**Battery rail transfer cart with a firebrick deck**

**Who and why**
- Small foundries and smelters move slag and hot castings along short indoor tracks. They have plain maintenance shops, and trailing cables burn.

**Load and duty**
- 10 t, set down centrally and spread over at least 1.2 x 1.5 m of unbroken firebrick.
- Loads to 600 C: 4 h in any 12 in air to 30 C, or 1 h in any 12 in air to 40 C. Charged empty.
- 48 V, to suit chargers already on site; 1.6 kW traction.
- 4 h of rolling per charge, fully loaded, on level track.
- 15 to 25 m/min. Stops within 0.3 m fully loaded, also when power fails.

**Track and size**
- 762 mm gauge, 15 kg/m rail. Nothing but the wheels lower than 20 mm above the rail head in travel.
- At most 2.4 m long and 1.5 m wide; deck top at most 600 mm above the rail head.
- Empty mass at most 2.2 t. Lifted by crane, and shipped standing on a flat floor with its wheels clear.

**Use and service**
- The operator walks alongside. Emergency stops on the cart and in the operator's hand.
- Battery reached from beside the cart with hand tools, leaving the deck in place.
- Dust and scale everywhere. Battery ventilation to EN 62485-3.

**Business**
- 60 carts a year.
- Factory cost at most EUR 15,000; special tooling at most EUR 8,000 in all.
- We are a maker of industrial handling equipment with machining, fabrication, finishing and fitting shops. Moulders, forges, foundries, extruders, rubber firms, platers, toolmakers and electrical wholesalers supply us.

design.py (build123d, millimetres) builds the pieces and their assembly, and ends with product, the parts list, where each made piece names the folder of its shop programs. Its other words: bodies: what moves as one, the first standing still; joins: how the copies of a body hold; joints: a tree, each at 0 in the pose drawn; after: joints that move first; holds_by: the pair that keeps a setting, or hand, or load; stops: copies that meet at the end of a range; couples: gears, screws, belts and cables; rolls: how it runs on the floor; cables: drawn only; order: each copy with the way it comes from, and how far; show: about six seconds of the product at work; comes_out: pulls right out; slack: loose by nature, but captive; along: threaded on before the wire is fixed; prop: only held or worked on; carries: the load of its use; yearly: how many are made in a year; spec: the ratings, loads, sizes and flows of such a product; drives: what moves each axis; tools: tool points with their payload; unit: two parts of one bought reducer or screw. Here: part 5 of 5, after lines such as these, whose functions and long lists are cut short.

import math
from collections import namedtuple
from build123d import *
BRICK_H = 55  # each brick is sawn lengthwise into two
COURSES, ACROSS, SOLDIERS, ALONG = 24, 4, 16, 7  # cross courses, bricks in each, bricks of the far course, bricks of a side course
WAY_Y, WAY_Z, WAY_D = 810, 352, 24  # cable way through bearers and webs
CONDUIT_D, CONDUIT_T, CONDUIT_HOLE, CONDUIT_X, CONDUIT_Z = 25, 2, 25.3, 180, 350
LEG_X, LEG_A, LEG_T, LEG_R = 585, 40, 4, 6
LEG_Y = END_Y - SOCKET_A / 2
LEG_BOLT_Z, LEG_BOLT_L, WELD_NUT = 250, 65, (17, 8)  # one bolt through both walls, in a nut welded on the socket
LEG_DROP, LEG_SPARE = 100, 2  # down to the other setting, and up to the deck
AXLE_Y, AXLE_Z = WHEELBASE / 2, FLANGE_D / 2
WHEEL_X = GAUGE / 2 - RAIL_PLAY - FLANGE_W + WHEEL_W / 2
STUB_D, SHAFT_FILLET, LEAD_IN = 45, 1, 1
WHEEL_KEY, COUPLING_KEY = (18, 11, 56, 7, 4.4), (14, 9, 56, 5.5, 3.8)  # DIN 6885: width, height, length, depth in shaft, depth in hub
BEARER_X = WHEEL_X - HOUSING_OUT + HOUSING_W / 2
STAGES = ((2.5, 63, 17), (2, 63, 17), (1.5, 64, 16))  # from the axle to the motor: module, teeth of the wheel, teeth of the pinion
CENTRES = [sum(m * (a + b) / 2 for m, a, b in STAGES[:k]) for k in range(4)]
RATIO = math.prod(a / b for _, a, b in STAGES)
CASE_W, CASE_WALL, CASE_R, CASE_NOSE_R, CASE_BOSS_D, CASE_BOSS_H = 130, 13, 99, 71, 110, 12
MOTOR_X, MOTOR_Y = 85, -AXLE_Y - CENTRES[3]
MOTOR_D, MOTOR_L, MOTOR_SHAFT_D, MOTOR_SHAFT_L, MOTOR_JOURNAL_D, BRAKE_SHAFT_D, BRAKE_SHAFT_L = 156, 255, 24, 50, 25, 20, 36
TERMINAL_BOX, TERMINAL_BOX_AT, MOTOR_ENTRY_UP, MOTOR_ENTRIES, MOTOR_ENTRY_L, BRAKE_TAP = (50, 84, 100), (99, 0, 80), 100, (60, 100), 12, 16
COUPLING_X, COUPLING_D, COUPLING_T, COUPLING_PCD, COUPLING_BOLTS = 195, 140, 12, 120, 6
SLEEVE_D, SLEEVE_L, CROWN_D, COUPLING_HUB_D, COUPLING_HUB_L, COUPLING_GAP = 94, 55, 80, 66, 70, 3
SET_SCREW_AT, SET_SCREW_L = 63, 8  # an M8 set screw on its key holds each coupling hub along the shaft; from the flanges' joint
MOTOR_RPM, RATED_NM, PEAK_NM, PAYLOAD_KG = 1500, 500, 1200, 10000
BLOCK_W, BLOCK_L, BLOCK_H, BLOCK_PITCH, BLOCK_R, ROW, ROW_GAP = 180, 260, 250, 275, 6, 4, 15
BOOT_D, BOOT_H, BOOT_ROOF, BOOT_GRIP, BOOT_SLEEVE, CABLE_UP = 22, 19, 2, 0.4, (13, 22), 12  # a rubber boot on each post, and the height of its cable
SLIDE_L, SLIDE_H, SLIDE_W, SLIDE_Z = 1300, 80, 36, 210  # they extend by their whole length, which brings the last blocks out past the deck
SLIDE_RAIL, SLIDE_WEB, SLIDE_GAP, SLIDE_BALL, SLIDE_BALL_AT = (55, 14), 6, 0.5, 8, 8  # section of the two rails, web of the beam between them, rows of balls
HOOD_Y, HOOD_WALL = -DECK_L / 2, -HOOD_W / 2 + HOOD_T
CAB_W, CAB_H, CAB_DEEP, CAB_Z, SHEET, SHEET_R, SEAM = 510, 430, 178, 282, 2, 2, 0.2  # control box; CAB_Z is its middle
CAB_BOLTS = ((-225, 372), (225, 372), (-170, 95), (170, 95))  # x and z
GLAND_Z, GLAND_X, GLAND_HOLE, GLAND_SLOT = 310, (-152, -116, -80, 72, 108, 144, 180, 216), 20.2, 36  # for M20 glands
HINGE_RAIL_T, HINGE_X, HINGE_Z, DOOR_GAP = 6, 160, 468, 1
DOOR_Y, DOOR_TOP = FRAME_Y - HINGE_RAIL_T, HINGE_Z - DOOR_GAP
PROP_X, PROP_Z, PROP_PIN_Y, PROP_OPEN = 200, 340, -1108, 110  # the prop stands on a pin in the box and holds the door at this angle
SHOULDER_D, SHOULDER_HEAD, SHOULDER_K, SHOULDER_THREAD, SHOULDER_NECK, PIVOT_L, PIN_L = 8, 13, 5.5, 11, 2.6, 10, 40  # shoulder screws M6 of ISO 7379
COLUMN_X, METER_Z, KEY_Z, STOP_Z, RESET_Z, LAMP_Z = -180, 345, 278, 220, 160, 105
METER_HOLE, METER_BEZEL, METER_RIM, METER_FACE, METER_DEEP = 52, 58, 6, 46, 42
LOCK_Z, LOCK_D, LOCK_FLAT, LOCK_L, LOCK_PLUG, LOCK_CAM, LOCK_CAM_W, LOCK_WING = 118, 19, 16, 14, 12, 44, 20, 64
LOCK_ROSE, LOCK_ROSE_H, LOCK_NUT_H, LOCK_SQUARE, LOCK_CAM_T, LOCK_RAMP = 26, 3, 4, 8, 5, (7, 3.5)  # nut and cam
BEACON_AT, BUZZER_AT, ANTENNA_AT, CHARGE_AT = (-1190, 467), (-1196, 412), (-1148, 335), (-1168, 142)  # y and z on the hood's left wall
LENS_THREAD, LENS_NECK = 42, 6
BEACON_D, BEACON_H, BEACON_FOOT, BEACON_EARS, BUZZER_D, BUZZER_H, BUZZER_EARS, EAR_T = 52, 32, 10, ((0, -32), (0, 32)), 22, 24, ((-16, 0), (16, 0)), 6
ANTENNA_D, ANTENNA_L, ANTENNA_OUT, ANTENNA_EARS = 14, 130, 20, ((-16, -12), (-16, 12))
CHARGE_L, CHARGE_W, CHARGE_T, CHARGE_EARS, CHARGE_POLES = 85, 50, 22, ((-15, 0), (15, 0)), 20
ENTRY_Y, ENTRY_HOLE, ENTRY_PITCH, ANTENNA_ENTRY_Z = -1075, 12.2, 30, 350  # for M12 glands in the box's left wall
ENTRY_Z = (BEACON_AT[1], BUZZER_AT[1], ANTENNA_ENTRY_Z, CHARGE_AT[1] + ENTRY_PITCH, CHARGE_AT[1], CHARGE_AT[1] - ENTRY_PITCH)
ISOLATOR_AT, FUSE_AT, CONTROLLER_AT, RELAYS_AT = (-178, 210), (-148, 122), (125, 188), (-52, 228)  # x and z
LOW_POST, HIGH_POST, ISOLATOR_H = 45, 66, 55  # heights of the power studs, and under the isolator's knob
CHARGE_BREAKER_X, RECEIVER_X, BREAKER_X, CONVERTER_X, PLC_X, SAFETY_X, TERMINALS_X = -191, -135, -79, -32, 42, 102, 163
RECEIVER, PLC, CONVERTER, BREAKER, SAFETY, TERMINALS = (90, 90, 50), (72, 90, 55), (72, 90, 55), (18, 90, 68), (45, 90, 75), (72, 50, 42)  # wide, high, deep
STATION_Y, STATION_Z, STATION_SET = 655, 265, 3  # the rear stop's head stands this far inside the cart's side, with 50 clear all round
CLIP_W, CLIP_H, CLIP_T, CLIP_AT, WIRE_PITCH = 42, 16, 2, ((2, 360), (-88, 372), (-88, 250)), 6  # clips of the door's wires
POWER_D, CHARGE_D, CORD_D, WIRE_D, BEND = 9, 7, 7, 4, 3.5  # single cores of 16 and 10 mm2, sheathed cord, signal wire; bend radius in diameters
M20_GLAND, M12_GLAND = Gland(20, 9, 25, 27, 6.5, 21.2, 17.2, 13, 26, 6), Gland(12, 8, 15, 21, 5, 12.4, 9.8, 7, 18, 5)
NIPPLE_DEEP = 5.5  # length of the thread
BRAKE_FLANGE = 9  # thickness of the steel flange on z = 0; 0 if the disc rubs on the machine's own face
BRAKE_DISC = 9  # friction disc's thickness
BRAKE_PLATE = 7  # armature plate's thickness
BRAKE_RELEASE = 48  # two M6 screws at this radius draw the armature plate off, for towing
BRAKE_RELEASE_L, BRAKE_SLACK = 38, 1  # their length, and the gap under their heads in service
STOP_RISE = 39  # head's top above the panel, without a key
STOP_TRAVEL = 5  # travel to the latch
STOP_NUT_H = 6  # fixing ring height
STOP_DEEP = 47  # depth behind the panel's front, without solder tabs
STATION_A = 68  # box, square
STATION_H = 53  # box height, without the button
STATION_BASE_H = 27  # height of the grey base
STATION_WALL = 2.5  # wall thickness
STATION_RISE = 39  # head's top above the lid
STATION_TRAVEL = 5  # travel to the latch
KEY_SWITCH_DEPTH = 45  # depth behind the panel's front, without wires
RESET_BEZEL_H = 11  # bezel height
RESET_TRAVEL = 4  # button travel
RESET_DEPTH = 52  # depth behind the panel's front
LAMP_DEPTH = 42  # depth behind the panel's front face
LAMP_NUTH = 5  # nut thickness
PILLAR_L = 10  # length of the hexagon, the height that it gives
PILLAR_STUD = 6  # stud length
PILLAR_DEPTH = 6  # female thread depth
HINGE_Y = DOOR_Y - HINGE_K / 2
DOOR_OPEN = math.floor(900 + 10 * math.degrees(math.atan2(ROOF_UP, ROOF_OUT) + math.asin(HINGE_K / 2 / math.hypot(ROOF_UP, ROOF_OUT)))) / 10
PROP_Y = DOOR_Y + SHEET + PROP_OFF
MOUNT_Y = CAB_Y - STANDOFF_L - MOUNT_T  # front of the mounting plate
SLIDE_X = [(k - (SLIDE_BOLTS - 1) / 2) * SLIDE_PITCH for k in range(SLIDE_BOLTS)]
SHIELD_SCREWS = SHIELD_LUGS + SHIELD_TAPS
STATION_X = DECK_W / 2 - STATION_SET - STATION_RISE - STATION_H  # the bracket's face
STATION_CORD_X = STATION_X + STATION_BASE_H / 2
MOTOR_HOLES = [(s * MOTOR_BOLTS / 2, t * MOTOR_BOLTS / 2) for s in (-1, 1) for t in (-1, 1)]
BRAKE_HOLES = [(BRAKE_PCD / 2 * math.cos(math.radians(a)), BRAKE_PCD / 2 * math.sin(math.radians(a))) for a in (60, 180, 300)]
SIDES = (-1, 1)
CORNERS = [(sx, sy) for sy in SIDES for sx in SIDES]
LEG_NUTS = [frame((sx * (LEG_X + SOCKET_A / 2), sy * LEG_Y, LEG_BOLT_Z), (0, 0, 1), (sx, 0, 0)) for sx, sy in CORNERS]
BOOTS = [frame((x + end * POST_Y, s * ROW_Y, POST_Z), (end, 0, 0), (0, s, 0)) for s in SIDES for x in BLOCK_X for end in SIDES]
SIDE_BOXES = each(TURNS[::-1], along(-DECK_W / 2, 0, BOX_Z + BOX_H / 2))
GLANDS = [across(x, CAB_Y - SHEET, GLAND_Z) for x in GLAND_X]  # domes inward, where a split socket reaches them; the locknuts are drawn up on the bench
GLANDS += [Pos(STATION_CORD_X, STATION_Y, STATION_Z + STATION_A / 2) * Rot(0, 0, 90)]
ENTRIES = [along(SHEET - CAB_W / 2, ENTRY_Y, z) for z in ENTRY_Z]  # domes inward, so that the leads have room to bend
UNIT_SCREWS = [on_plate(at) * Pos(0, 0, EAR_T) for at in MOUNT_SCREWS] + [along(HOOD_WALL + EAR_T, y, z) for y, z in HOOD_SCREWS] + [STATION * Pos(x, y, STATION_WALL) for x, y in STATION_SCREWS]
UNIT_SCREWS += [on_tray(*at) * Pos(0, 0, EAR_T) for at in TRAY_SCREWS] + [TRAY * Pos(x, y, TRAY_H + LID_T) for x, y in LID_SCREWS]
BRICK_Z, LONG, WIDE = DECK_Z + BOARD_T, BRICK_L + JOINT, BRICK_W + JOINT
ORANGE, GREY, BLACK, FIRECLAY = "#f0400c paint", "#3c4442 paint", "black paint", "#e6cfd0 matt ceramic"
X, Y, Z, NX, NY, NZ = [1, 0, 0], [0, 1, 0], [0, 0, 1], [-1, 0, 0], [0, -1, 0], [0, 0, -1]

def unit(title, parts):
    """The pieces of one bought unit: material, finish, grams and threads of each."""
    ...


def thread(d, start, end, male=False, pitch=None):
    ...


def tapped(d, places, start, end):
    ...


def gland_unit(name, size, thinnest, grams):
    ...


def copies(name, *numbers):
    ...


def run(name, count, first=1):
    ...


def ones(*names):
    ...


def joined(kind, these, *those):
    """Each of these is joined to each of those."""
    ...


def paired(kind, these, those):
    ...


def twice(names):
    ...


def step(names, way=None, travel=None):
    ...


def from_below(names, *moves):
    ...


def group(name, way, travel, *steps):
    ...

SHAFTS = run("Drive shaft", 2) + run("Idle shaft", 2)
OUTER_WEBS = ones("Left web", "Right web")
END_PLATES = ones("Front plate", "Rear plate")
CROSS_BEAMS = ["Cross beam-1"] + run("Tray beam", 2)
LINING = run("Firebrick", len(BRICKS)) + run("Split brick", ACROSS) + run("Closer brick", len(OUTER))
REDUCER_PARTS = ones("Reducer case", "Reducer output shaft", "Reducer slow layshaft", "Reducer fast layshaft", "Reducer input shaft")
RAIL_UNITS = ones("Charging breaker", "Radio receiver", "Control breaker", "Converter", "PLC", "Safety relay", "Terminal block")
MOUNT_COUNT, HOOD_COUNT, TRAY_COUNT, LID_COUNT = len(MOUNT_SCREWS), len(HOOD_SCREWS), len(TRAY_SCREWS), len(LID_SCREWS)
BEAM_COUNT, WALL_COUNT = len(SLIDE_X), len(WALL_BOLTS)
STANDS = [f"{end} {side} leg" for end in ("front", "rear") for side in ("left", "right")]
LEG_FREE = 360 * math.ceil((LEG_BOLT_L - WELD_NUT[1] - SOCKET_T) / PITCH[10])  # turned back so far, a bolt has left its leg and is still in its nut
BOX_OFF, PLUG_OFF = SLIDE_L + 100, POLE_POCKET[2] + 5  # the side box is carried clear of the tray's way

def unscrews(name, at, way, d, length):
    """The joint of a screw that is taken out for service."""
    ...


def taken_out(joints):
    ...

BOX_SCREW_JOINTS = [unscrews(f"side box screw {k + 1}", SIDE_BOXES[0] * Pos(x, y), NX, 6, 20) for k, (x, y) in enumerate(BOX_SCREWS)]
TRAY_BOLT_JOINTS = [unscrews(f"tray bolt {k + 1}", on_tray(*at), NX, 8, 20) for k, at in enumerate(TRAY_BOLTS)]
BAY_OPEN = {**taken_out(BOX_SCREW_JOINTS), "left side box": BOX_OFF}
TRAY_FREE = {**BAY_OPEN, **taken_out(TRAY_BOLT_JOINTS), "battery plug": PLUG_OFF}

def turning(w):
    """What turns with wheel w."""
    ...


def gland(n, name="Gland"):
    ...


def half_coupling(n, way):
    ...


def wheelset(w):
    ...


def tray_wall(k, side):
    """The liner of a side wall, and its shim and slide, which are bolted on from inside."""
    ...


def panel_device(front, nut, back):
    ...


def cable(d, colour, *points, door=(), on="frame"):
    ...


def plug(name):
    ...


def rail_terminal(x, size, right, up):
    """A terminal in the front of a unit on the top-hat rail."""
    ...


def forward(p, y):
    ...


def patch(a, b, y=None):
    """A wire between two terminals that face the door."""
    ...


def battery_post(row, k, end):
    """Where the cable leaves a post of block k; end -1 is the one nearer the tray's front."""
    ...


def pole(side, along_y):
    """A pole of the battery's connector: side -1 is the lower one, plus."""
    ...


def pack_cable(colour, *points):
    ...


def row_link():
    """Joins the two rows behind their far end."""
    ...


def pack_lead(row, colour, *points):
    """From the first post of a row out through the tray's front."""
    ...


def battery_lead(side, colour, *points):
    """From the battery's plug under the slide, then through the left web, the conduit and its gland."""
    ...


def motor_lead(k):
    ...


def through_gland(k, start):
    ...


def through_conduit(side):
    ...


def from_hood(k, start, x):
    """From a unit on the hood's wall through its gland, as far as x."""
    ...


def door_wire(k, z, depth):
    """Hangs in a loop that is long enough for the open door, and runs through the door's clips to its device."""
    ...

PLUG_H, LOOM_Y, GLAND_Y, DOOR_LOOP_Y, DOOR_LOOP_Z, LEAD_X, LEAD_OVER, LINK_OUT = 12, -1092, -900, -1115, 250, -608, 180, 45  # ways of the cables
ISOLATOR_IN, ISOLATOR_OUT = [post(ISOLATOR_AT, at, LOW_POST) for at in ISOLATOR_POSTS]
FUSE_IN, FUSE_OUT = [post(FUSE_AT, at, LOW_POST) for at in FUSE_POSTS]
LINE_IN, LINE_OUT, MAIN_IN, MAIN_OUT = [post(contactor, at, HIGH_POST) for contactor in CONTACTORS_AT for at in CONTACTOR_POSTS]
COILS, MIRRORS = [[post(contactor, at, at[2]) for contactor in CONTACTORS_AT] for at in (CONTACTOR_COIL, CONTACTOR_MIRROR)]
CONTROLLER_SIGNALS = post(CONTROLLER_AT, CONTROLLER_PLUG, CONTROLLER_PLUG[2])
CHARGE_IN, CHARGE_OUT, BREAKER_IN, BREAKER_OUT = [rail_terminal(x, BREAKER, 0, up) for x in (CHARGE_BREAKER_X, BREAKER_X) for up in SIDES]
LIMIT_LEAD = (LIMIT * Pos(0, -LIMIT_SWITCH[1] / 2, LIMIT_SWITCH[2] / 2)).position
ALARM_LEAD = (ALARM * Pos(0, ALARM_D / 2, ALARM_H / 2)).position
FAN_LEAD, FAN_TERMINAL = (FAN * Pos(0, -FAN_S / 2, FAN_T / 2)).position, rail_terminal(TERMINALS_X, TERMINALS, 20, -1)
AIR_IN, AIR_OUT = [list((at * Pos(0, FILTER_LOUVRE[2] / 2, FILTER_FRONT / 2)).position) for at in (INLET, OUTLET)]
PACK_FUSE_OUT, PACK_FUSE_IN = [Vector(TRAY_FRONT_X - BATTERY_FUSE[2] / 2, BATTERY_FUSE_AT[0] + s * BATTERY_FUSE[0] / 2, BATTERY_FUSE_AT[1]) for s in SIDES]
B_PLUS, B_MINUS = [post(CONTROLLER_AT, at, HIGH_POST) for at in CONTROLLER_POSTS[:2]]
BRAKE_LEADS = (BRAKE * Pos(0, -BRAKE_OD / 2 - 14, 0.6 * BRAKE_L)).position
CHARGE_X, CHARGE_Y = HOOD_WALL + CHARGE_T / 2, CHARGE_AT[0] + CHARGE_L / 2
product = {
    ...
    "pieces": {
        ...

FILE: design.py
        **unit("parallel key DIN6885 A 8 x 7 x 40, steel C45", {"Motor key": ("steel C45", "bright steel", 17)}),
        **unit("parallel key DIN6885 A 6 x 6 x 20, steel C45", {"Brake key": ("steel C45", "bright steel", 5)}),
        **unit("hardened dowel pin 10 m6 x 30, steel, ISO 8734", {"Dowel pin": ("hardened steel, 60 HRC", "ground steel", 18.5)}),
        **unit("spherical roller bearing 22210, 50 x 90 x 23, 104 kN, with grease groove", {
            "Bearing outer ring": ("bearing steel 100Cr6", "ground steel", 200), "Bearing inner ring": ("bearing steel 100Cr6", "ground steel", 410)}),
        **unit("square weld nut M10, DIN 928, plain steel", {"Leg nut": ("mild steel S235", ORANGE, 13, thread(10, WELD_NUT[1], 0))}),
        **unit("heavy telescopic slide 80 x 36 x 1300, full extension on balls, with end stops, 600 kg a pair", {
            **{name: ("steel C45", "zinc steel", 8200, *tapped(10, [(x, 0) for x in SLIDE_X], 0, SLIDE_RAIL[1])) for name in ("Slide fixed rail", "Slide moving rail")},
            "Slide middle beam": ("steel C45", "zinc steel", 10200)}),
        **unit("push-on insulating boot for a 16 mm battery post and a 16 mm2 lug", {"Terminal boot": ("rubber EPDM", "black rubber", 5)}),
        **unit("self-adhesive soft foam tape 15 x 10, EPDM, cut to length", {"Foam strip": ("foam", "black foam", 20)}),
        **unit("rotary shaft seal 60 x 80 x 8, type A, nbr", {"Housing seal": ("rubber", "black rubber", 38.7)}),
        **unit("rotary shaft seal 45 x 62 x 8, type A, nbr", {"Cover seal": ("rubber", "black rubber", 25.1)}),
        **unit("grease nipple M6, DIN 71412 A, straight", {"Grease nipple": ("zinc steel", "zinc steel", 3.1, thread(6, -NIPPLE_DEEP, 0, True))}),
        **unit("three-stage helical gear reducer 54.9 : 1, 1200 N m, double output shaft 45, oil filled", {
            "Reducer case": ("cast iron", "#46607a paint", 34000, *tapped(10, [(x, CENTRES[3] + y) for x, y in MOTOR_HOLES], MOTOR_X, CASE_W / 2)),
            "Reducer output shaft": ("case-hardened steel", "ground steel", 12000), "Reducer slow layshaft": ("case-hardened steel", "ground steel", 4250),
            "Reducer fast layshaft": ("case-hardened steel", "ground steel", 2400), "Reducer input shaft": ("case-hardened steel", "ground steel", 610)}),
        **unit("crowned-tooth gear coupling half, 1300 N m, bore 45", {
            "Coupling hub": ("steel C45", "blackened steel", 1170, thread(8, (COUPLING_HUB_D / 2, 0, SET_SCREW_AT), (STUB_D / 2 + COUPLING_KEY[4], 0, SET_SCREW_AT))),
            "Coupling sleeve": ("steel C45", "blackened steel", 1670)}),
        **unit("brushed DC traction motor 48 V 1.6 kW 1500 rpm 40 A, with suppression capacitors", {
            "Motor stator": ("steel", "#46607a paint", 23000, *tapped(6, BRAKE_HOLES, MOTOR_L, MOTOR_L - BRAKE_TAP)), "Motor rotor": ("steel and copper", "ground steel", 7400)}),
        **unit("spring-applied brake 16 N m, 24 V, bore 20, 128 x 57.4, flange, with dust band and release screws", {
            "Brake body": ("mild steel S235", "zinc steel", 2574), "Brake band": ("rubber", "black rubber", 22),
            "Brake plate": ("mild steel S235", "nitrided grey steel", 626, *tapped(6, [(s * BRAKE_RELEASE, 0) for s in SIDES], BRAKE_FLANGE + BRAKE_DISC + BRAKE_PLATE, BRAKE_FLANGE + BRAKE_DISC)),
            "Brake release screw": ("alloy steel 12.9", "zinc steel", 11, thread(6, 0, -BRAKE_RELEASE_L, True)),
            "Brake rotor": ("steel hub, aluminium disc with linings", "black linings", 255), "Brake leads": ("copper wire in silicone", "red silicone", 0.39)}),
        **unit("lead-acid traction battery block 6 V 160 Ah, tubular plates in gel, maintenance-free", {"Battery block": ("PP", "#d9d6cc plastic", 32000)}),
        **unit("male-female hexagon standoff M3 x 10 + 6, 5.5 across flats, brass", {"Board pillar": ("brass", "brass", 2.2, thread(3, -0.75, -PILLAR_STUD, True), thread(3, PILLAR_L, PILLAR_L - PILLAR_DEPTH))}),
        **gland_unit("Gland", M20_GLAND, 7, (6.5, 2.1, 4.2, 2)),
        **gland_unit("Small gland", M12_GLAND, 3.5, (2, 0.6, 1.3, 1)),
        **unit("push-on end bush for 25 mm steel conduit, EPDM", {"Conduit bush": ("rubber EPDM", "black rubber", 4)}),
        **unit("push-in cable bush for a 24 mm hole, bore 18, EPDM", {"Cable bush": ("rubber EPDM", "black rubber", 7)}),
        **unit("self-adhesive flat cable clip for five 4 mm wires, nylon", {"Wire clip": ("PA6", "white plastic", 2)}),
        **{name: entry for screw, length, grams in (("Prop pivot screw, thread lock", PIVOT_L, 11), ("Prop pin screw, thread lock", PIN_L, 23)) for name, entry in unit(
            f"shoulder screw 8 x {length}, M6, ISO 7379, 12.9", {screw: ("alloy steel 12.9", "blackened steel", grams, thread(6, -SHOULDER_NECK, -SHOULDER_THREAD, True))}).items()},
        **unit("covered fuse holder with fuse 125 A 80 V DC", {"Battery fuse": ("PA6-GF30", "black plastic", 150)}),
        **unit("two-pole battery connector 80 V 120 A, keyed", {"Battery connector": ("PC", "grey plastic", 110)}),
        **unit("two-pole angled battery plug 80 V 120 A, keyed", {"Battery plug": ("PC", "grey plastic", 120)}),
        **unit("miniature circuit breaker C 6 A, 60 V DC, for top-hat rail", {"Control breaker": ("PA6", "white plastic", 110)}),
        **unit("miniature circuit breaker C 40 A, 60 V DC, for top-hat rail", {"Charging breaker": ("PA6", "white plastic", 120)}),
        **unit("two-channel safety relay 24 V, PL e, cross-fault detection, monitored reset, feedback loop, 3 NO 6 A + 1 NC, for top-hat rail", {"Safety relay": ("PC", "yellow plastic", 260)}),
        **unit("top-hat rail TS 35 x 7.5, IEC 60715, 420 long", {"Top-hat rail": ("galvanised steel DX51D", "zinc steel", 158)}),
        **unit("battery isolator switch 48 V 200 A, detented", {"Isolator": ("PA6-GF30", "black plastic", 380), "Isolator knob": ("PA6-GF30", "red plastic", 25)}),
        **unit("fuse holder with fuse 100 A 80 V DC", {"Main fuse": ("PA6-GF30", "black plastic", 160)}),
        **unit("DC contactor 48 V 125 A, coil 24 V 8 W, with mirror contact", {"Main contactor": ("PA6-GF30", "black plastic", 450)}),
        **unit("four-quadrant DC motor controller 48 V 150 A, with precharge from its key input, and a ready contact", {"Motor controller": ("aluminium", "#23262b paint", 1700)}),
        **unit("radio remote control receiver 24 V 433 MHz, two stop relays, for top-hat rail, with antenna socket", {"Radio receiver": ("PC", "yellow plastic", 320)}),
        **unit("radio remote control handset 433 MHz, six keys with stop", {"Radio handset": ("PA6", "yellow plastic", 245)}),
        **unit("twin magnetic limit switch 24 V, 2 NC, for track magnets at 50 mm, IP67", {"Limit switch": ("aluminium A380", "black paint", 240)}),
        **unit("PLC 24 V, 8 inputs, 6 outputs, analogue output, for top-hat rail", {"PLC": ("PC", "#8f969c plastic", 210)}),
        **unit("DC-DC converter 48 V to 24 V 100 W, fused, for top-hat rail", {"Converter": ("PC", "#5d6670 plastic", 260)}),
        **unit("terminal block, 2 x 12 ways of 2.5 mm2, 24 A, for top-hat rail", {"Terminal block": ("PA6", "#b9bcb8 plastic", 140)}),
        **unit("stainless torque hinge 44 x 40, 5 N m, for M4", {"Hinge upper leaf": ("stainless steel 304", "stainless steel", 42), "Hinge lower leaf": ("stainless steel 304", "stainless steel", 34)}),
        **unit("quarter-turn wing lock 19, detented, with cranked cam", {
            "Lock body": ("zinc", "chrome", 24, thread(LOCK_D, 0, -LOCK_L, True, 1)), "Lock nut": ("brass", "chrome", 5, thread(LOCK_D, -SHEET, -SHEET - LOCK_NUT_H, pitch=1)),
            "Lock wing": ("zinc", "chrome", 70), "Lock cam": ("mild steel S235", "zinc steel", 16)}),
        **unit("battery discharge meter 48 V, round 52", {
            "Battery meter": ("PC", "black plastic", 70, thread(METER_HOLE, 0, -METER_DEEP / 2, True, 2)), "Meter face": ("PC", "#4a524f plastic", 4),
            "Meter ring": ("PA6", "black plastic", 10, thread(METER_HOLE, -SHEET, -SHEET - 10, pitch=2))}),
        **unit("panel key switch 22 mm, 2 positions, maintained, 1 NO", {
            "Key switch head": ("pa6", "black plastic", 12, thread(22, -SHEET, -16, True, 1.5)), "Key switch nut": ("pa6", "grey plastic", 2.5, thread(22, -SHEET, -SHEET - 5, pitch=1.5)),
            "Key switch key": ("zinc alloy", "chrome", 24), "Key switch contacts": ("pa6", "grey plastic", 20)}),
        **unit("emergency stop button 22 mm, 40 mm head, twist release, 2 NC", {
            "Emergency stop body": ("pa6", "black plastic", 14, thread(22, -13, -0.5, True, 1.5)), "Emergency stop head": ("pa6", "red plastic", 14),
            "Emergency stop nut": ("pa6", "grey plastic", 4, thread(22, -SHEET, -SHEET - STOP_NUT_H, pitch=1.5)), "Emergency stop contacts": ("pa6", "grey plastic", 28)}),
        **unit("industrial push button 22 mm, momentary, flush, 1 NO", {
            "Reset barrel": ("pa66", "black plastic", 12, thread(22, -1, -14, True, 1.5)), "Reset button": ("pc", "green plastic", 2.5),
            "Reset nut": ("pa66", "grey plastic", 3, thread(22, -SHEET, -SHEET - 5, pitch=1.5)), "Reset contacts": ("pa66", "grey plastic", 19)}),
        **unit("signal lamp 22 mm, LED, 24 V AC/DC, red, screw terminals", {
            "Fault lamp body": ("pa6", "black plastic", 11.3, thread(22, 0, -27, True, 1.5)), "Fault lamp lens": ("pc", "red plastic", 3.6),
            "Fault lamp nut": ("pa6", "black plastic", 2, thread(22, -SHEET, -SHEET - LAMP_NUTH, pitch=1.5)), "Fault lamp terminals": ("zinc steel", "zinc steel", 2.4)}),
        **unit("heat-resistant warning beacon 24 V 5 W, 52 mm, filament lamp under colour-coated glass, 180 C", {
            "Beacon base": ("aluminium A380", "black paint", 45, thread(LENS_THREAD, BEACON_FOOT, BEACON_FOOT - LENS_NECK - 1, pitch=1.5)),
            "Beacon lens": ("glass", "#c01c68 paint", 42, thread(LENS_THREAD, BEACON_FOOT, BEACON_FOOT - LENS_NECK, True, 1.5))}),
        **unit("heat-resistant piezo buzzer 24 V 0.5 W, 90 dB, 125 C", {"Buzzer": ("PBT-GF30", "white plastic", 12)}),
        **unit("dipole antenna 433 MHz, wall mount", {"Antenna": ("PA6", "#2a8f8a plastic", 45)}),
        **unit("two-pole charging connector 80 V 120 A, keyed, with two pilot contacts", {"Charging connector": ("PC", "grey plastic", 110)}),
        **unit("dust cap with pilot bridge, for the charging connector", {"Charging cap": ("PC", "grey plastic", 20)}),
        **unit("electronic sounder 24 V 6 W, 105 dB", {"Rear sounder": ("aluminium A380", "black paint", 480)}),
        **unit("emergency stop station 68 x 68, 40 mm head, 2 NC", {
            "Stop station base": ("abs", "grey plastic", 71, thread(20, (0, STATION_A / 2, STATION_BASE_H / 2), (0, STATION_A / 2 - STATION_WALL, STATION_BASE_H / 2), pitch=1.5)),
            "Stop station lid": ("abs", "yellow plastic", 40), "Stop station collar": ("pa6", "black plastic", 14), "Stop station head": ("pa6", "red plastic", 14)}),
    },
    "bodies": {
        "frame": ["Deck plate-1"],
        "drive axle": turning(1) + turning(2) + ["Reducer output shaft-1"] + run("Coupling hub", 4) + run("Coupling sleeve", 4) + run("Coupling key", 4)
                      + run("Coupling bolt", 2 * COUPLING_BOLTS) + run("Coupling nut", 2 * COUPLING_BOLTS) + run("Coupling set screw, thread lock", 4),
        "left idle wheel": turning(3),
        "right idle wheel": turning(4),
        "slow layshaft": ["Reducer slow layshaft-1"],
        "fast layshaft": ["Reducer fast layshaft-1"],
        "rotor": ones("Motor rotor", "Motor key", "Reducer input shaft", "Brake key", "Brake rotor"),
        # Contact blocks latch on their barrels, and the lock's cam is screwed to its square, inside the units as sold
        "door": ones("Door", "Door gasket", "Lock body", "Lock nut", "Battery meter", "Meter face", "Meter ring", "Key switch head", "Key switch nut", "Key switch contacts",
                     "Emergency stop body", "Emergency stop nut", "Emergency stop contacts", "Reset barrel", "Reset nut", "Reset contacts",
                     "Fault lamp body", "Fault lamp lens", "Fault lamp nut", "Fault lamp terminals") + run("Hinge lower leaf", 2) + run("Clinch nut", 4) + run("Hinge screw, thread lock", 4)
                + ones("Prop block", "Prop washer", "Prop pivot screw, thread lock") + run("Wire clip", len(CLIP_AT)),
        "prop": ["Door prop-1"],
        "lock": ones("Lock wing", "Lock cam"),
        "key": ["Key switch key-1"],
        "stop head": ["Emergency stop head-1"],
        "reset button": ["Reset button-1"],
        "station head": ["Stop station head-1"],
        "isolator knob": ["Isolator knob-1"],
        **{name: [f"Leg-{k + 1}", f"Foot-{k + 1}"] for k, name in enumerate(STANDS)},
        **{f"{name} bolt": [f"Leg bolt, nylon patch-{k + 1}"] for k, name in enumerate(STANDS)},
        **{joint["name"]: [f"Side box screw, thread lock-{k + 1}"] for k, joint in enumerate(BOX_SCREW_JOINTS)},
        **{joint["name"]: [f"Tray bolt, thread lock-{k + 1}"] for k, joint in enumerate(TRAY_BOLT_JOINTS)},
        "left side box": ["Side box-1"],
        "battery plug": ["Battery plug-1"],
        "slide beams": run("Slide middle beam", 2),
        "tray": ones("Battery tray", "Tray front", "Tray handle", "Battery locator", "Tray lid", "Battery fuse", "Battery connector") + run("Tray liner", 2) + run("Foam strip", 2) + run("Cable bush", 2, 7)
                + run("Slide moving rail", 2) + run("Slide shim", 2) + run("Slide washer", 2 * WALL_COUNT, 2 * BEAM_COUNT + 1) + run("Moving rail bolt, thread lock", 2 * WALL_COUNT) + run("Battery block", 2 * ROW)
                + run("Terminal boot", len(BOOTS)) + run("Unit screw, nylon patch", TRAY_COUNT + LID_COUNT, len(UNIT_SCREWS) - TRAY_COUNT - LID_COUNT + 1),
    },
    "joins": [
        *joined("weld", OUTER_WEBS + END_PLATES + run("Inner web", 2) + CROSS_BEAMS + run("Bearer", 4) + run("Deck rib", 4) + run("Axle rib", 4) + run("Outrigger", 4) + run("Cover rib", 4) + run("Gusset", 4)
                + run("Side band", 4) + run("Leg socket", 4) + run("Lifting lug", 4) + run("Pocket wall", 4) + run("Side rim", 2) + run("End rim", 2), "Deck plate-1"),
        *joined("weld", OUTER_WEBS + run("Inner web", 2) + run("Beam flange", 2), *END_PLATES),
        *[join for k, web_name in enumerate(OUTER_WEBS) for join in joined(
            "weld", run("Diaphragm", 5, 5 * k + 1) + run("Outrigger", 2, 2 * k + 1) + run("Cover rib", 2, 2 * k + 1) + copies("Gusset", k + 1, k + 3) + [f"Beam flange-{k + 1}"], web_name)],
        *paired("weld", run("Beam flange", 2), run("Inner web", 2)),
        *joined("weld", CROSS_BEAMS, *run("Inner web", 2)), *joined("weld", run("Tray beam", 2), *OUTER_WEBS), ["Station bracket-1", "Right web-1", "weld"],
        *paired("weld", run("Shield lug", 4), twice(run("Tray beam", 2))),
        *[join for name in ("Bearer", "Deck rib") for join in paired("weld", run(name, 4), twice(run("Tray beam", 2)))],
        *[join for name in ("Bearer", "Deck rib", "Side band", "Leg socket") for join in paired("weld", run(name, 4), twice(END_PLATES))],
        *paired("weld", run("Axle rib", 4), run("Bearer", 4)), *paired("weld", run("Axle rib", 4), run("Deck rib", 4)), *paired("weld", run("Gusset", 4), run("Side band", 4)),
        *paired("weld", copies("Bearing pad", 1, 3, 5, 7), run("Bearer", 4)), *paired("weld", copies("Bearing pad", 2, 4, 6, 8), 2 * run("Beam flange", 2)),
        *paired("weld", run("Reducer seat", 2), run("Deck rib", 2)), *paired("weld", run("Reducer seat", 2), run("Axle rib", 2)),
        ["Axle rib-1", "Power conduit-1", "weld"], *joined("weld", CROSS_BEAMS + copies("Axle rib", 2, 4), "Signal conduit-1"),
        *joined("weld", run("Side rim", 2), *run("End rim", 2)),
        *paired("weld", run("Pocket wall", 4), 2 * run("Side rim", 2)), *paired("weld", run("Pocket wall", 4), twice(run("End rim", 2))),
        *paired("weld", run("Leg", 4), run("Foot", 4)), *paired("weld", run("Leg nut", 4), run("Leg socket", 4)),
        *joined("weld", ones("Tray front", "Battery locator"), "Battery tray-1"), ["Tray handle-1", "Tray front-1", "weld"],
        # TIG seams of hood and control box
        *joined("weld", ones("Hood floor", "Hood back"), "Hood shell-1"), ["Hood floor-1", "Hood back-1", "weld"],
        *joined("weld", ones("Control box", "Hinge rail"), "Box frame-1"), *paired("weld", run("Prop block", 2), ones("Door", "Control box")),
        ["Insulating board-1", "Deck plate-1", "glue"], *joined("glue", LINING, "Insulating board-1"),
        *[join for walls in (2 * run("Side rim", 2), run("Pocket wall", 4), twice(run("End rim", 2))) for join in paired("glue", run("Rim insulation", 4), walls)],
        # silicate adhesive, on bare steel
        ["Roof insulation-1", "Hood shell-1", "glue"], ["Back insulation-1", "Hood back-1", "glue"],
        # self-adhesive
        *joined("glue", ["Door gasket-1"] + run("Wire clip", len(CLIP_AT)), "Door-1"), *joined("glue", run("Foam strip", 2), "Tray lid-1"),
        # contact adhesive
        *joined("glue", run("Tray liner", 2), "Battery tray-1"),
        *paired("press", run("Wheel", 4), SHAFTS), *paired("press", run("Bearing inner ring", 8), twice(SHAFTS)),
        *paired("press", run("Housing seal", 8), run("Bearing housing", 8)), *paired("press", run("Cover seal", 2), run("Open cover", 2)),
        *paired("press", run("Conduit bush", 4), 2 * ones("Power conduit", "Signal conduit")),
        *paired("press", run("Cable bush", 9), ["Bearer-2", "Bearer-4", "Inner web-2", "Right web-1"] + twice(ones("Left web", "Tray front")) + ["Gusset-4"]),
        *paired("press", run("Terminal boot", len(BOOTS)), twice(run("Battery block", 2 * ROW))),
        # Keys (P9), dowels and coupling hubs (H7/m6) are transition fits that are tapped in; keys and dowels are then shut in, and set screws hold the hubs
        *paired("press", run("Wheel key", 4), SHAFTS),
        *paired("press", run("Dowel pin", 18), twice(run("Bearing pad", 8)) + run("Reducer seat", 2)),
        *[join for name in ("Coupling hub", "Coupling key") for join in paired("press", run(name, 4), ["Reducer output shaft-1", "Drive shaft-1", "Reducer output shaft-1", "Drive shaft-2"])],
        *joined("press", ones("Motor key", "Brake key"), "Motor rotor-1"),
        # Clinched fasteners hold by the sheet that flows into their undercut, and the cap by its contact springs
        *joined("press", run("Clinch nut", 4), "Door-1"), *joined("press", run("Standoff", 6), "Control box-1"),
        ["Charging cap-1", "Charging connector-1", "press"],
        *joined("snap", RAIL_UNITS, "Top-hat rail-1"), ["Handset magnet-1", "Radio handset-1", "glue"], ["Handset magnet-1", "Control box-1", "magnet"],
        *joined("snap", ones("Inlet filter", "Outlet filter"), "Control box-1"), ["Cabinet fan-1", "Inlet filter-1", "snap"],
        # Each block lies in a window 8 deep, and the lid, 7 above it, keeps it there
        *joined("rests", run("Battery block", 2 * ROW), "Battery tray-1"),
    ],
    "joints": [
        {"name": "drive axle", "type": "hinge", "on": "frame", "moves": "drive axle", "at": [0, -AXLE_Y, AXLE_Z], "axis": X},
        {"name": "left idle wheel", "type": "hinge", "on": "frame", "moves": "left idle wheel", "at": [-WHEEL_X, AXLE_Y, AXLE_Z], "axis": X},
        {"name": "right idle wheel", "type": "hinge", "on": "frame", "moves": "right idle wheel", "at": [WHEEL_X, AXLE_Y, AXLE_Z], "axis": X},
        *[{"name": name, "type": "hinge", "on": "frame", "moves": name, "at": [0, -AXLE_Y - centre, AXLE_Z], "axis": X} for name, centre in zip(("slow layshaft", "fast layshaft", "rotor"), CENTRES[1:])],
        {"name": "door", "type": "hinge", "on": "frame", "moves": "door", "at": [0, HINGE_Y, HINGE_Z], "axis": NX, "range": [0, DOOR_OPEN], "holds_by": ["Hinge upper leaf-1", "Hinge lower leaf-1"]},
        {"name": "prop", "type": "hinge", "on": "door", "moves": "prop", "at": [PROP_X, PROP_Y, PROP_Z], "axis": X, "slack": True},
        {"name": "lock", "type": "hinge", "on": "door", "moves": "lock", "at": [0, DOOR_Y, LOCK_Z], "axis": Y, "range": [0, 90], "holds_by": ["Lock body-1", "Lock wing-1"]},
        {"name": "key", "type": "hinge", "on": "door", "moves": "key", "at": [COLUMN_X, DOOR_Y, KEY_Z], "axis": NY, "range": [-90, 0], "holds_by": ["Key switch head-1", "Key switch key-1"]},
        {"name": "stop", "type": "slide", "on": "door", "moves": "stop head", "at": [COLUMN_X, DOOR_Y - STOP_RISE, STOP_Z], "axis": Y, "range": [0, STOP_TRAVEL],
         "holds_by": ["Emergency stop body-1", "Emergency stop head-1"]},
        {"name": "reset", "type": "slide", "on": "door", "moves": "reset button", "at": [COLUMN_X, DOOR_Y - RESET_BEZEL_H, RESET_Z], "axis": Y, "range": [0, RESET_TRAVEL]},
        {"name": "rear stop", "type": "slide", "on": "frame", "moves": "station head", "at": [STATION_X + STATION_H + STATION_RISE, STATION_Y, STATION_Z], "axis": NX, "range": [0, STATION_TRAVEL],
         "holds_by": ["Stop station collar-1", "Stop station head-1"]},
        {"name": "isolator", "type": "hinge", "on": "frame", "moves": "isolator knob", "at": [ISOLATOR_AT[0], MOUNT_Y - ISOLATOR_H, ISOLATOR_AT[1]], "axis": NY, "range": [0, 90], "holds_by": ["Isolator-1", "Isolator knob-1"]},
        *[unscrews(f"{name} bolt", at, [sx, 0, 0], 10, LEG_BOLT_L) for name, at, (sx, _) in zip(STANDS, LEG_NUTS, CORNERS)],
        *[{"name": name, "type": "slide", "on": "frame", "moves": name, "at": [sx * LEG_X, sy * LEG_Y, LEG_BOLT_Z], "axis": NZ, "range": [-LEG_SPARE, LEG_DROP],
           "after": {f"{name} bolt": LEG_FREE}, "comes_out": True, "holds_by": [f"Leg bolt, nylon patch-{k + 1}", f"Leg-{k + 1}"]} for k, (name, (sx, sy)) in enumerate(zip(STANDS, CORNERS))],
        # For work on the battery the left side box comes off, the plug is pulled and two bolts come out; the tray then hangs on its slides, beside the cart
        *BOX_SCREW_JOINTS,
        {"name": "left side box", "type": "slide", "on": "frame", "moves": "left side box", "at": list(SIDE_BOXES[0].position), "axis": NX, "range": [0, BOX_OFF], "after": taken_out(BOX_SCREW_JOINTS), "comes_out": True},
        *[{**joint, "after": BAY_OPEN} for joint in TRAY_BOLT_JOINTS],
        {"name": "battery plug", "type": "slide", "on": "frame", "moves": "battery plug", "at": list(pole(0, 0)), "axis": NX, "range": [0, PLUG_OFF], "after": BAY_OPEN, "comes_out": True},
        {"name": "slide beams", "type": "slide", "on": "frame", "moves": "slide beams", "at": [0, 0, SLIDE_Z], "axis": NX, "range": [0, SLIDE_L / 2], "after": TRAY_FREE},
        {"name": "tray", "type": "slide", "on": "slide beams", "moves": "tray", "at": [0, 0, SLIDE_Z], "axis": NX, "range": [0, SLIDE_L / 2], "after": {**TRAY_FREE, "slide beams": SLIDE_L / 2}},
    ],
    "stops": [{"joint": "door", "at": DOOR_OPEN, "between": ["Door-1", "Hood shell-1"]},
              {"joint": "slide beams", "at": SLIDE_L / 2, "between": ["Slide middle beam-1", "Slide fixed rail-1"]}, {"joint": "tray", "at": SLIDE_L / 2, "between": ["Slide moving rail-1", "Slide middle beam-1"]},
              *[{"joint": name, "at": -LEG_SPARE, "between": [f"Leg-{k + 1}", "Deck plate-1"]} for k, name in enumerate(STANDS)]],
    "couples": [{"follows": follows, "drive": drive, "ratio": -wheel / pinion, "between": [REDUCER_PARTS[k + 2], REDUCER_PARTS[k + 1]], "unit": True}
                for k, ((_, wheel, pinion), drive, follows) in enumerate(zip(STAGES, ("drive axle", "slow layshaft", "fast layshaft"), ("slow layshaft", "fast layshaft", "rotor")))],
    "rolls": {"along": NY, "wheels": [["drive axle", "Wheel-1"], ["left idle wheel", "Wheel-3"], ["right idle wheel", "Wheel-4"]], "driven_by": "drive axle"},
    "drives": [{"joint": "drive axle", "by": ["Motor stator-1", "Motor rotor-1"], "rated": RATED_NM, "peak": PEAK_NM, "speed": round(6 * MOTOR_RPM / RATIO), "brake": True}],
    "tools": [{"on": f"Firebrick-{ACROSS * 13 + 3}", "at": [0, 0, BRICK_Z + BRICK_H], "payload_kg": PAYLOAD_KG}],
    "carries": [{"on": run("Firebrick", ACROSS * COURSES), "newtons": round(9.81 * PAYLOAD_KG)}],
    # Supply rails
    #   48 V: eight blocks of 6 V 160 Ah in series, 40 A rated and 100 A peak, on 16 mm2 through the tray's 125 A fuse and plug, then isolator, 100 A fuse and two contactors in series to the controller.
    #         Charging, 30 A: connector, 10 mm2, 40 A breaker, 16 mm2 to the battery's side of the isolator, so the cart is charged with everything else dead.
    #         Controls: 16 mm2 from the 100 A fuse to a 6 A breaker, which feeds converter, meter and the controller's key input.
    #   24 V: converter, 4 A; it feeds PLC, receiver, safety relay and relay board through the terminal block and the key.
    #         The cabinet fan, 0.2 A, is wired ahead of the key, so it also cools a cart that is parked under a hot load.
    # Loads and inputs
    #   Motor, 40 A: controller M+ and M-, two 16 mm2 leads. Controller commands: PLC, one signal cable.
    #   Stops: door button, rear station and the receiver each open both channels of the safety relay, which finds a short between them. It closes again only on the reset button,
    #         and only if the mirror contacts show both contactors open. Its supply runs through the bridge in the charging cap, so the cart cannot be driven while it is plugged in.
    #   Line contactor, 0.33 A: first output of the safety relay. Second contactor, 0.33 A: second output and relay K1, which the controller's ready contact closes after the precharge, and opens on a fault.
    #   Brake, 1.3 A: first output and relay K2; two-core cord. K2's coil is fed from the second output through the ready contact and then the PLC's run contact, so a fault of the drive applies the brake.
    #         The PLC reads the ready line on an input, lights the fault lamp, and drives again only after neutral. Beacon, buzzer and rear sounder, 0.5 A: relay K3.
    #   Ends of travel: limit switch, two PLC inputs; each bars its own direction. Key, fault lamp, meter and the two buttons: terminal block, five door wires. Antenna: receiver, coaxial lead.
    # Leads and cords under the deck and the hood are sheathed in silicone, for 180 C. Each signal cable has all the cores of its unit, out and back, and is drawn to one terminal
    "cables": [
        *[pack_cable("black", battery_post(row, k, 1), battery_post(row, k + 1, -1)) for row in SIDES for k in range(ROW - 1)], row_link(),
        pack_lead(-1, "black", (LEAD_X, pole(1, -1).Y, LEAD_OVER), (LEAD_X, pole(1, 1.1).Y, LEAD_OVER), pole(1, 1.1), pole(1, 0.5)),
        pack_lead(1, "red", PACK_FUSE_IN + (0, 30, 0), PACK_FUSE_IN),
        pack_cable("red", PACK_FUSE_OUT, PACK_FUSE_OUT - (0, 20, 0), pole(-1, 1), pole(-1, 0.5)),
        battery_lead(-1, "red", (GLAND_X[1], ISOLATOR_IN.Y, GLAND_Z), ISOLATOR_IN),
        battery_lead(1, "black", (GLAND_X[2], B_MINUS.Y, GLAND_Z), (B_MINUS.X - 45, B_MINUS.Y, GLAND_Z), B_MINUS - (45, 0, 0), B_MINUS),

        cable(POWER_D, "red", ISOLATOR_OUT, (ISOLATOR_OUT.X, FUSE_IN.Y, FUSE_IN.Z), FUSE_IN),
        cable(POWER_D, "red", FUSE_OUT, FUSE_OUT + (12, 0, 0), LINE_IN - (16, 0, 0), LINE_IN), cable(POWER_D, "red", LINE_OUT, MAIN_IN),
        cable(POWER_D, "red", MAIN_OUT, MAIN_OUT + (30, 0, 0), B_PLUS),
        motor_lead(0), motor_lead(1),
        cable(POWER_D, "red", ISOLATOR_IN, forward(ISOLATOR_IN, ENTRY_Y), forward(CHARGE_IN, ENTRY_Y), CHARGE_IN),
        cable(POWER_D, "red", FUSE_OUT, forward(FUSE_OUT, ENTRY_Y), forward(BREAKER_IN, ENTRY_Y), BREAKER_IN),
        cable(CHARGE_D, "red", *from_hood(3, (CHARGE_X, CHARGE_Y, CHARGE_AT[1] + CHARGE_POLES / 2), ISOLATOR_IN.X - 8), (ISOLATOR_IN.X - 8, LOOM_Y, ISOLATOR_IN.Z), forward(CHARGE_OUT, LOOM_Y), CHARGE_OUT),
        cable(WIRE_D, "grey", *from_hood(4, (CHARGE_X, CHARGE_Y, CHARGE_AT[1]), SAFETY_X + 12), forward(rail_terminal(SAFETY_X, SAFETY, 12, -1), ENTRY_Y), rail_terminal(SAFETY_X, SAFETY, 12, -1)),
        cable(CHARGE_D, "black", *from_hood(5, (CHARGE_X, CHARGE_Y, CHARGE_AT[1] - CHARGE_POLES / 2), B_MINUS.X - 30), B_MINUS),
        cable(CORD_D, "black", *through_gland(7, plug("brake")), (GLAND_X[7], -WAY_Y, WAY_Z), (BRAKE_LEADS.X, -WAY_Y, WAY_Z), (BRAKE_LEADS.X, BRAKE_LEADS.Y, BRAKE_LEADS.Z + 30), BRAKE_LEADS),
        cable(CORD_D, "black", *through_gland(5, plug("rear alarm")), *through_conduit(-1), (ALARM_LEAD.X, ALARM_LEAD.Y, CONDUIT_Z), ALARM_LEAD),
        cable(CORD_D, "yellow", *through_gland(6, rail_terminal(TERMINALS_X, TERMINALS, 28, -1)), *through_conduit(1), (BEARER_X - 45, WAY_Y, WAY_Z),
              (STATION_CORD_X, WAY_Y, WAY_Z), (STATION_CORD_X, STATION_Y, WAY_Z), GLANDS[-1].position),
        cable(CORD_D, "grey", *through_gland(0, rail_terminal(PLC_X, PLC, -20, -1)), (LIMIT_LEAD.X, GLAND_Y, LIMIT_LEAD.Z + 100), LIMIT_LEAD + (0, 0, 40), LIMIT_LEAD),
        cable(WIRE_D, "black", *from_hood(0, (HOOD_WALL + BEACON_FOOT / 2, BEACON_AT[0] + BEACON_D / 2, BEACON_AT[1]), TERMINALS_X + 28), forward(rail_terminal(TERMINALS_X, TERMINALS, 28, 1), ENTRY_Y),
              rail_terminal(TERMINALS_X, TERMINALS, 28, 1)),
        cable(WIRE_D, "black", *from_hood(1, (HOOD_WALL + BUZZER_H / 2, BUZZER_AT[0] + BUZZER_D / 2, BUZZER_AT[1]), TERMINALS_X + 20), rail_terminal(TERMINALS_X, TERMINALS, 20, 1)),
        cable(WIRE_D, "black", *from_hood(2, (HOOD_WALL + ANTENNA_OUT, ANTENNA_AT[0] + ANTENNA_D / 2, ANTENNA_AT[1]), RECEIVER_X - 28), rail_terminal(RECEIVER_X, RECEIVER, -28, -1)),
        cable(WIRE_D, "black", FAN_LEAD, FAN_LEAD + (0, 0, 20), forward(FAN_TERMINAL, FAN_LEAD.Y), FAN_TERMINAL),
        patch(BREAKER_OUT, rail_terminal(CONVERTER_X, CONVERTER, 4, 1)),
        patch(BREAKER_OUT, CONTROLLER_SIGNALS),
        patch(rail_terminal(CONVERTER_X, CONVERTER, 12, 1), rail_terminal(TERMINALS_X, TERMINALS, 12, -1)),
        patch(B_MINUS, rail_terminal(CONVERTER_X, CONVERTER, -4, -1)),
        patch(rail_terminal(CONVERTER_X, CONVERTER, 20, -1), rail_terminal(TERMINALS_X, TERMINALS, -28, -1)),
        patch(rail_terminal(TERMINALS_X, TERMINALS, -20, -1), plug("supply")),
        patch(rail_terminal(TERMINALS_X, TERMINALS, -12, -1), rail_terminal(SAFETY_X, SAFETY, 12, 1)),
        patch(rail_terminal(TERMINALS_X, TERMINALS, -4, -1), plug("front alarm")),
        patch(rail_terminal(TERMINALS_X, TERMINALS, 12, 1), rail_terminal(PLC_X, PLC, 20, 1)),
        patch(rail_terminal(TERMINALS_X, TERMINALS, 4, -1), rail_terminal(RECEIVER_X, RECEIVER, 28, -1)),
        patch(rail_terminal(RECEIVER_X, RECEIVER, 20, 1), rail_terminal(PLC_X, PLC, -20, 1)),
        patch(rail_terminal(RECEIVER_X, RECEIVER, 12, 1), rail_terminal(SAFETY_X, SAFETY, 4, 1)),
        patch(rail_terminal(SAFETY_X, SAFETY, -12, 1), rail_terminal(PLC_X, PLC, 4, 1)),
        patch(rail_terminal(SAFETY_X, SAFETY, -12, -1), plug("safety")),
        patch(rail_terminal(SAFETY_X, SAFETY, -4, -1), MIRRORS[0]), patch(*MIRRORS), patch(MIRRORS[1], rail_terminal(SAFETY_X, SAFETY, 4, -1)),
        patch(rail_terminal(PLC_X, PLC, -4, -1), plug("commands")), patch(plug("commands"), rail_terminal(PLC_X, PLC, -12, 1)),
        patch(rail_terminal(PLC_X, PLC, 20, -1), CONTROLLER_SIGNALS),
        patch(CONTROLLER_SIGNALS, plug("ready")),
        *[patch(plug("contactors"), coil) for coil in COILS],
        *[door_wire(k, z, depth) for k, (z, depth) in enumerate(((METER_Z, METER_DEEP), (KEY_Z, KEY_SWITCH_DEPTH), (STOP_Z, STOP_DEEP), (RESET_Z, RESET_DEPTH), (LAMP_Z, LAMP_DEPTH)))],
    ],
    # The frame is welded and fitted out upside down, and turned over for rim, battery and lining; the directions are those of the standing cart
    "order": [
        *group("frame", Z, 100,
               step(["Deck plate-1"]), step(OUTER_WEBS, NZ, 320), step(["Station bracket-1"], X, 160), step(run("Diaphragm", 10), NZ, 320), step(run("Inner web", 2), NZ, 320), step(CROSS_BEAMS, NZ, 320),
               step(run("Bearer", 4) + run("Deck rib", 4) + run("Shield lug", 4), NZ, 320), step(run("Axle rib", 4), NZ, 320), step(ones("Power conduit", "Signal conduit"), NY, 1700), step(run("Beam flange", 2), NY, 1900),
               step(END_PLATES, NZ, 360), step(run("Bearing pad", 8) + run("Reducer seat", 2), NZ, 260),
               step(run("Outrigger", 4) + run("Cover rib", 4) + run("Gusset", 4) + run("Leg socket", 4), NZ, 360), step(copies("Leg nut", 1, 3), NX, 70), step(copies("Leg nut", 2, 4), X, 70),
               step(run("Side band", 4), NZ, 360),
               step(run("Lifting lug", 4), Z, 120), step(run("Pocket wall", 4), Z, 120), step(run("Side rim", 2), Z, 120), step(run("End rim", 2), Z, 120)),
        from_below(run("Conduit bush", 2), [0, -15, 0]), from_below(run("Conduit bush", 2, 3), [0, 15, 0]), from_below(run("Cable bush", 3), [-35, 0, 0]), from_below(["Cable bush-4"], [35, 0, 0]),
        step(run("Cable bush", 2, 5), NX, 160), from_below(["Cable bush-9"], [0, 35, 0]), step(run("Dowel pin", 18), NZ, 280),
        step(["Limit switch-1"], NZ, 80), from_below(run("Panel screw, thread lock", 2, 10), [0, 20, 0]),
        step(["Heat shield-1"], NZ, 280), step(run("Panel screw, thread lock", len(SHIELD_SCREWS), 12), NZ, 280),
        *group("drive", NZ, 280,
               step(REDUCER_PARTS), *half_coupling(1, NX), *half_coupling(3, X),
               *group("motor", X, 140, step(ones("Motor stator", "Motor rotor")), step(ones("Motor key", "Brake key"), Z, 20),
                      step(ones("Brake body", "Brake plate", "Brake rotor", "Brake leads", "Brake band") + run("Brake release screw", 2), X, 60), step(run("Brake screw, thread lock", 3), X, 80)),
               step(run("Motor bolt, thread lock", 4), X, 40)),
        step(run("Mounting washer", 4), NZ, 240), step(run("Reducer bolt, thread lock", 4), NZ, 240),
        *[s for w in (1, 2, 3, 4) for s in wheelset(w)],
        step(run("Housing washer", 16), NZ, 200), step(run("Housing bolt, thread lock", 16), NZ, 200),
        *[from_below(run(name, 3, 3 * k + 1), [way * side, 0, 0], [0, aside * side * half, 0]) for name, way, aside in (("Coupling bolt", -40, -40), ("Coupling nut", 20, 40))
          for k, (half, side) in enumerate(CORNERS)],
        *group("battery", NX, 1350,
               step(["Battery tray-1"]), step(["Tray front-1"], NX, 20), step(["Tray handle-1"], NX, 20), {"put": ["Battery locator-1"], "path": [[0, 0, 110], [1200, 0, 0]]},
               *[s for k, side in enumerate(SIDES) for s in tray_wall(k, side)], step(run("Cable bush", 2, 7), NX, 30), step(run("Battery block", 2 * ROW), Z, 260),
               *[{"put": run("Terminal boot", 2 * ROW, 2 * ROW * k + 1), "path": [[0, side * BOOT_H, 0], [0, 0, 170]]} for k, side in enumerate(SIDES)],
               step(ones("Battery fuse", "Battery connector"), NX, 20), step(run("Unit screw, nylon patch", TRAY_COUNT, len(UNIT_SCREWS) - LID_COUNT - TRAY_COUNT + 1), NX, 40),
               *group("lid", Z, 70, step(["Tray lid-1"]), step(run("Foam strip", 2), NZ, 20)), step(run("Unit screw, nylon patch", LID_COUNT, len(UNIT_SCREWS) - LID_COUNT + 1), Z, 60)),
        *[from_below(run(name, BEAM_COUNT, BEAM_COUNT * k + 1), [0, side * out, 0]) for name, out in (("Slide washer", 10), ("Fixed rail bolt, thread lock", 28)) for k, side in enumerate(SIDES)],
        step(run("Tray bolt, thread lock", 2), NX, 170), step(["Battery plug-1"], NX, 160),
        *[s for k, way in enumerate((NX, X)) for s in (step([f"Side box-{k + 1}"], way, 80), step(run("Side box screw, thread lock", 4, 4 * k + 1), way, 30))],
        *[s for n in (1, 2, 3, 4) for s in group(f"leg {n}", NZ, 320, step([f"Foot-{n}"]), step([f"Leg-{n}"], Z, 20))],
        step(copies("Leg bolt, nylon patch", 1, 3), NX, 130), step(copies("Leg bolt, nylon patch", 2, 4), X, 130),
        step(["Rear sounder-1"], NZ, 200), from_below(run("Panel screw, thread lock", 2, 7), [0, -20, 0]), step(["Panel screw, thread lock-9"], NY, 20),
        *group("stop station", X, 160, step(["Stop station base-1"]), step(gland(len(GLANDS)), Z, 20)), step(run("Unit screw, nylon patch", 4, MOUNT_COUNT + HOOD_COUNT + 1), X, 160),
        step(ones("Stop station lid", "Stop station collar", "Stop station head"), X, 160),
        *group("hood", NY, 40,
               step(["Hood shell-1"]), step(["Hood floor-1"], NZ, 20), step(["Hood back-1"], Y, 20),
               step(["Back insulation-1"], NY, 280), step(["Roof insulation-1"], NY, 280), step(run("Cabinet spacer", len(CAB_BOLTS)), NY, 280),
               step(ones("Beacon base", "Beacon lens"), X, 40), step(ones("Buzzer", "Antenna", "Charging connector"), X, 40), step(run("Unit screw, nylon patch", HOOD_COUNT, MOUNT_COUNT + 1), X, 40),
               step(["Charging cap-1"], NY, 40)),
        {"group": "control box", "steps": [
               step(["Control box-1"]), step(run("Standoff", 6), Y, 30), step(["Prop block-2"], NY, 70), step(["Box frame-1"], NY, 20), step(["Hinge rail-1"], NY, 20),
               {"put": ["Prop pin screw, thread lock-1"], "path": [[-25, 0, 0], [0, -70, 0]]},
               *[step(gland(n), NY, 220) for n in range(1, len(GLANDS))], step(run("Gland locknut", len(GLAND_X)), Y, 20),
               *[{"put": gland(n + 1, "Small gland"), "path": [[60, 0, 0], [0, -20, CAB_Z - z], [0, -100, 0]]} for n, z in enumerate(ENTRY_Z)], step(run("Small gland locknut", len(ENTRIES)), NX, 10),
               step(["Inlet filter-1"], X, 30), step(["Outlet filter-1"], NX, 30)]},
        {"put": ["@control box"], "path": [[0, -10, 0], [8, 0, 0], [0, -310, 0]]},  # off the middle, so that the outlet filter passes the antenna
        step(run("Cabinet washer", 4), NY, 280), step(run("Cabinet bolt, thread lock", 4), NY, 280),
        *group("panel", NY, 280,
               step(["Mounting plate-1"]), step(ones("Isolator", "Isolator knob"), NY, 20), step(ones("Main fuse", "Motor controller") + run("Main contactor", 2), NY, 20), step(run("Unit screw, nylon patch", MOUNT_COUNT), NY, 80),
               step(run("Board pillar", 4), NY, 80), step(["Relay board-1"], NY, 80), step(run("Board screw, thread lock", 4), NY, 80)),
        step(["Top-hat rail-1"], NY, 280), step(run("Panel screw, thread lock", 6), NY, 280), step(RAIL_UNITS, NY, 280), {"put": ["Cabinet fan-1"], "path": [[-12, 0, 0], [0, -250, 0]]},
        {"group": "handset", "steps": [step(["Radio handset-1"]), step(["Handset magnet-1"], NZ, 10)]}, {"put": ["@handset"], "path": [[0, 0, 25], [0, -200, 0]]},
        *group("door", NY, 130,
               step(["Door-1"]), step(["Prop block-1"], Y, 20), step(run("Clinch nut", 4), Y, 20), step(["Door gasket-1"] + run("Wire clip", len(CLIP_AT)), Y, 20),
               step(["Prop washer-1"], Y, 30), step(["Door prop-1"], Y, 30), step(["Prop pivot screw, thread lock-1"], X, 50),
               *panel_device(("Battery meter", "Meter face"), "Meter ring", ()),
               *panel_device(("Key switch head", "Key switch key"), "Key switch nut", ("Key switch contacts",)),
               *panel_device(("Emergency stop body", "Emergency stop head"), "Emergency stop nut", ("Emergency stop contacts",)),
               *panel_device(("Reset barrel", "Reset button"), "Reset nut", ("Reset contacts",)),
               *panel_device(("Fault lamp body", "Fault lamp lens", "Fault lamp terminals"), "Fault lamp nut", ()),
               *panel_device(("Lock body", "Lock wing"), "Lock nut", ("Lock cam",)),
               *[step([f"Hinge upper leaf-{n}", f"Hinge lower leaf-{n}"], NY, 20) for n in (1, 2)], step(run("Hinge screw, thread lock", 4), NY, 20)),
        step(run("Hinge screw, thread lock", 4, 5), NY, 80),
        step(run("Rim insulation", 4), Z, 130), step(["Insulating board-1"], Z, 130), step(LINING, Z, 130),
    ],
    "show": [{"move": {"door": PROP_OPEN, "prop": PROP_OPEN}, "seconds": 0.7},
             {"move": {"isolator": 90}, "seconds": 0.5}, {"move": {"door": 0, "prop": 0}, "seconds": 0.6},
             {"move": {"lock": 90, "key": -90}, "seconds": 0.3}, {"move": {"reset": RESET_TRAVEL}, "seconds": 0.1}, {"move": {"reset": 0}, "seconds": 0.1}, {"light": True, "seconds": 0.1},
             {"move": {"drive axle": 360}, "seconds": 2.4}, {"move": {"drive axle": 0}, "seconds": 2.4}, {"move": {"stop": STOP_TRAVEL}, "seconds": 0.2}],
    "spec": {"grams": 1900000, "volts": 48, "watts": 1600, "run_hours": 4, "size": [None, None, BRICK_Z + BRICK_H], "flows": [{"of": "air", "in": AIR_IN, "out": AIR_OUT}]},
}
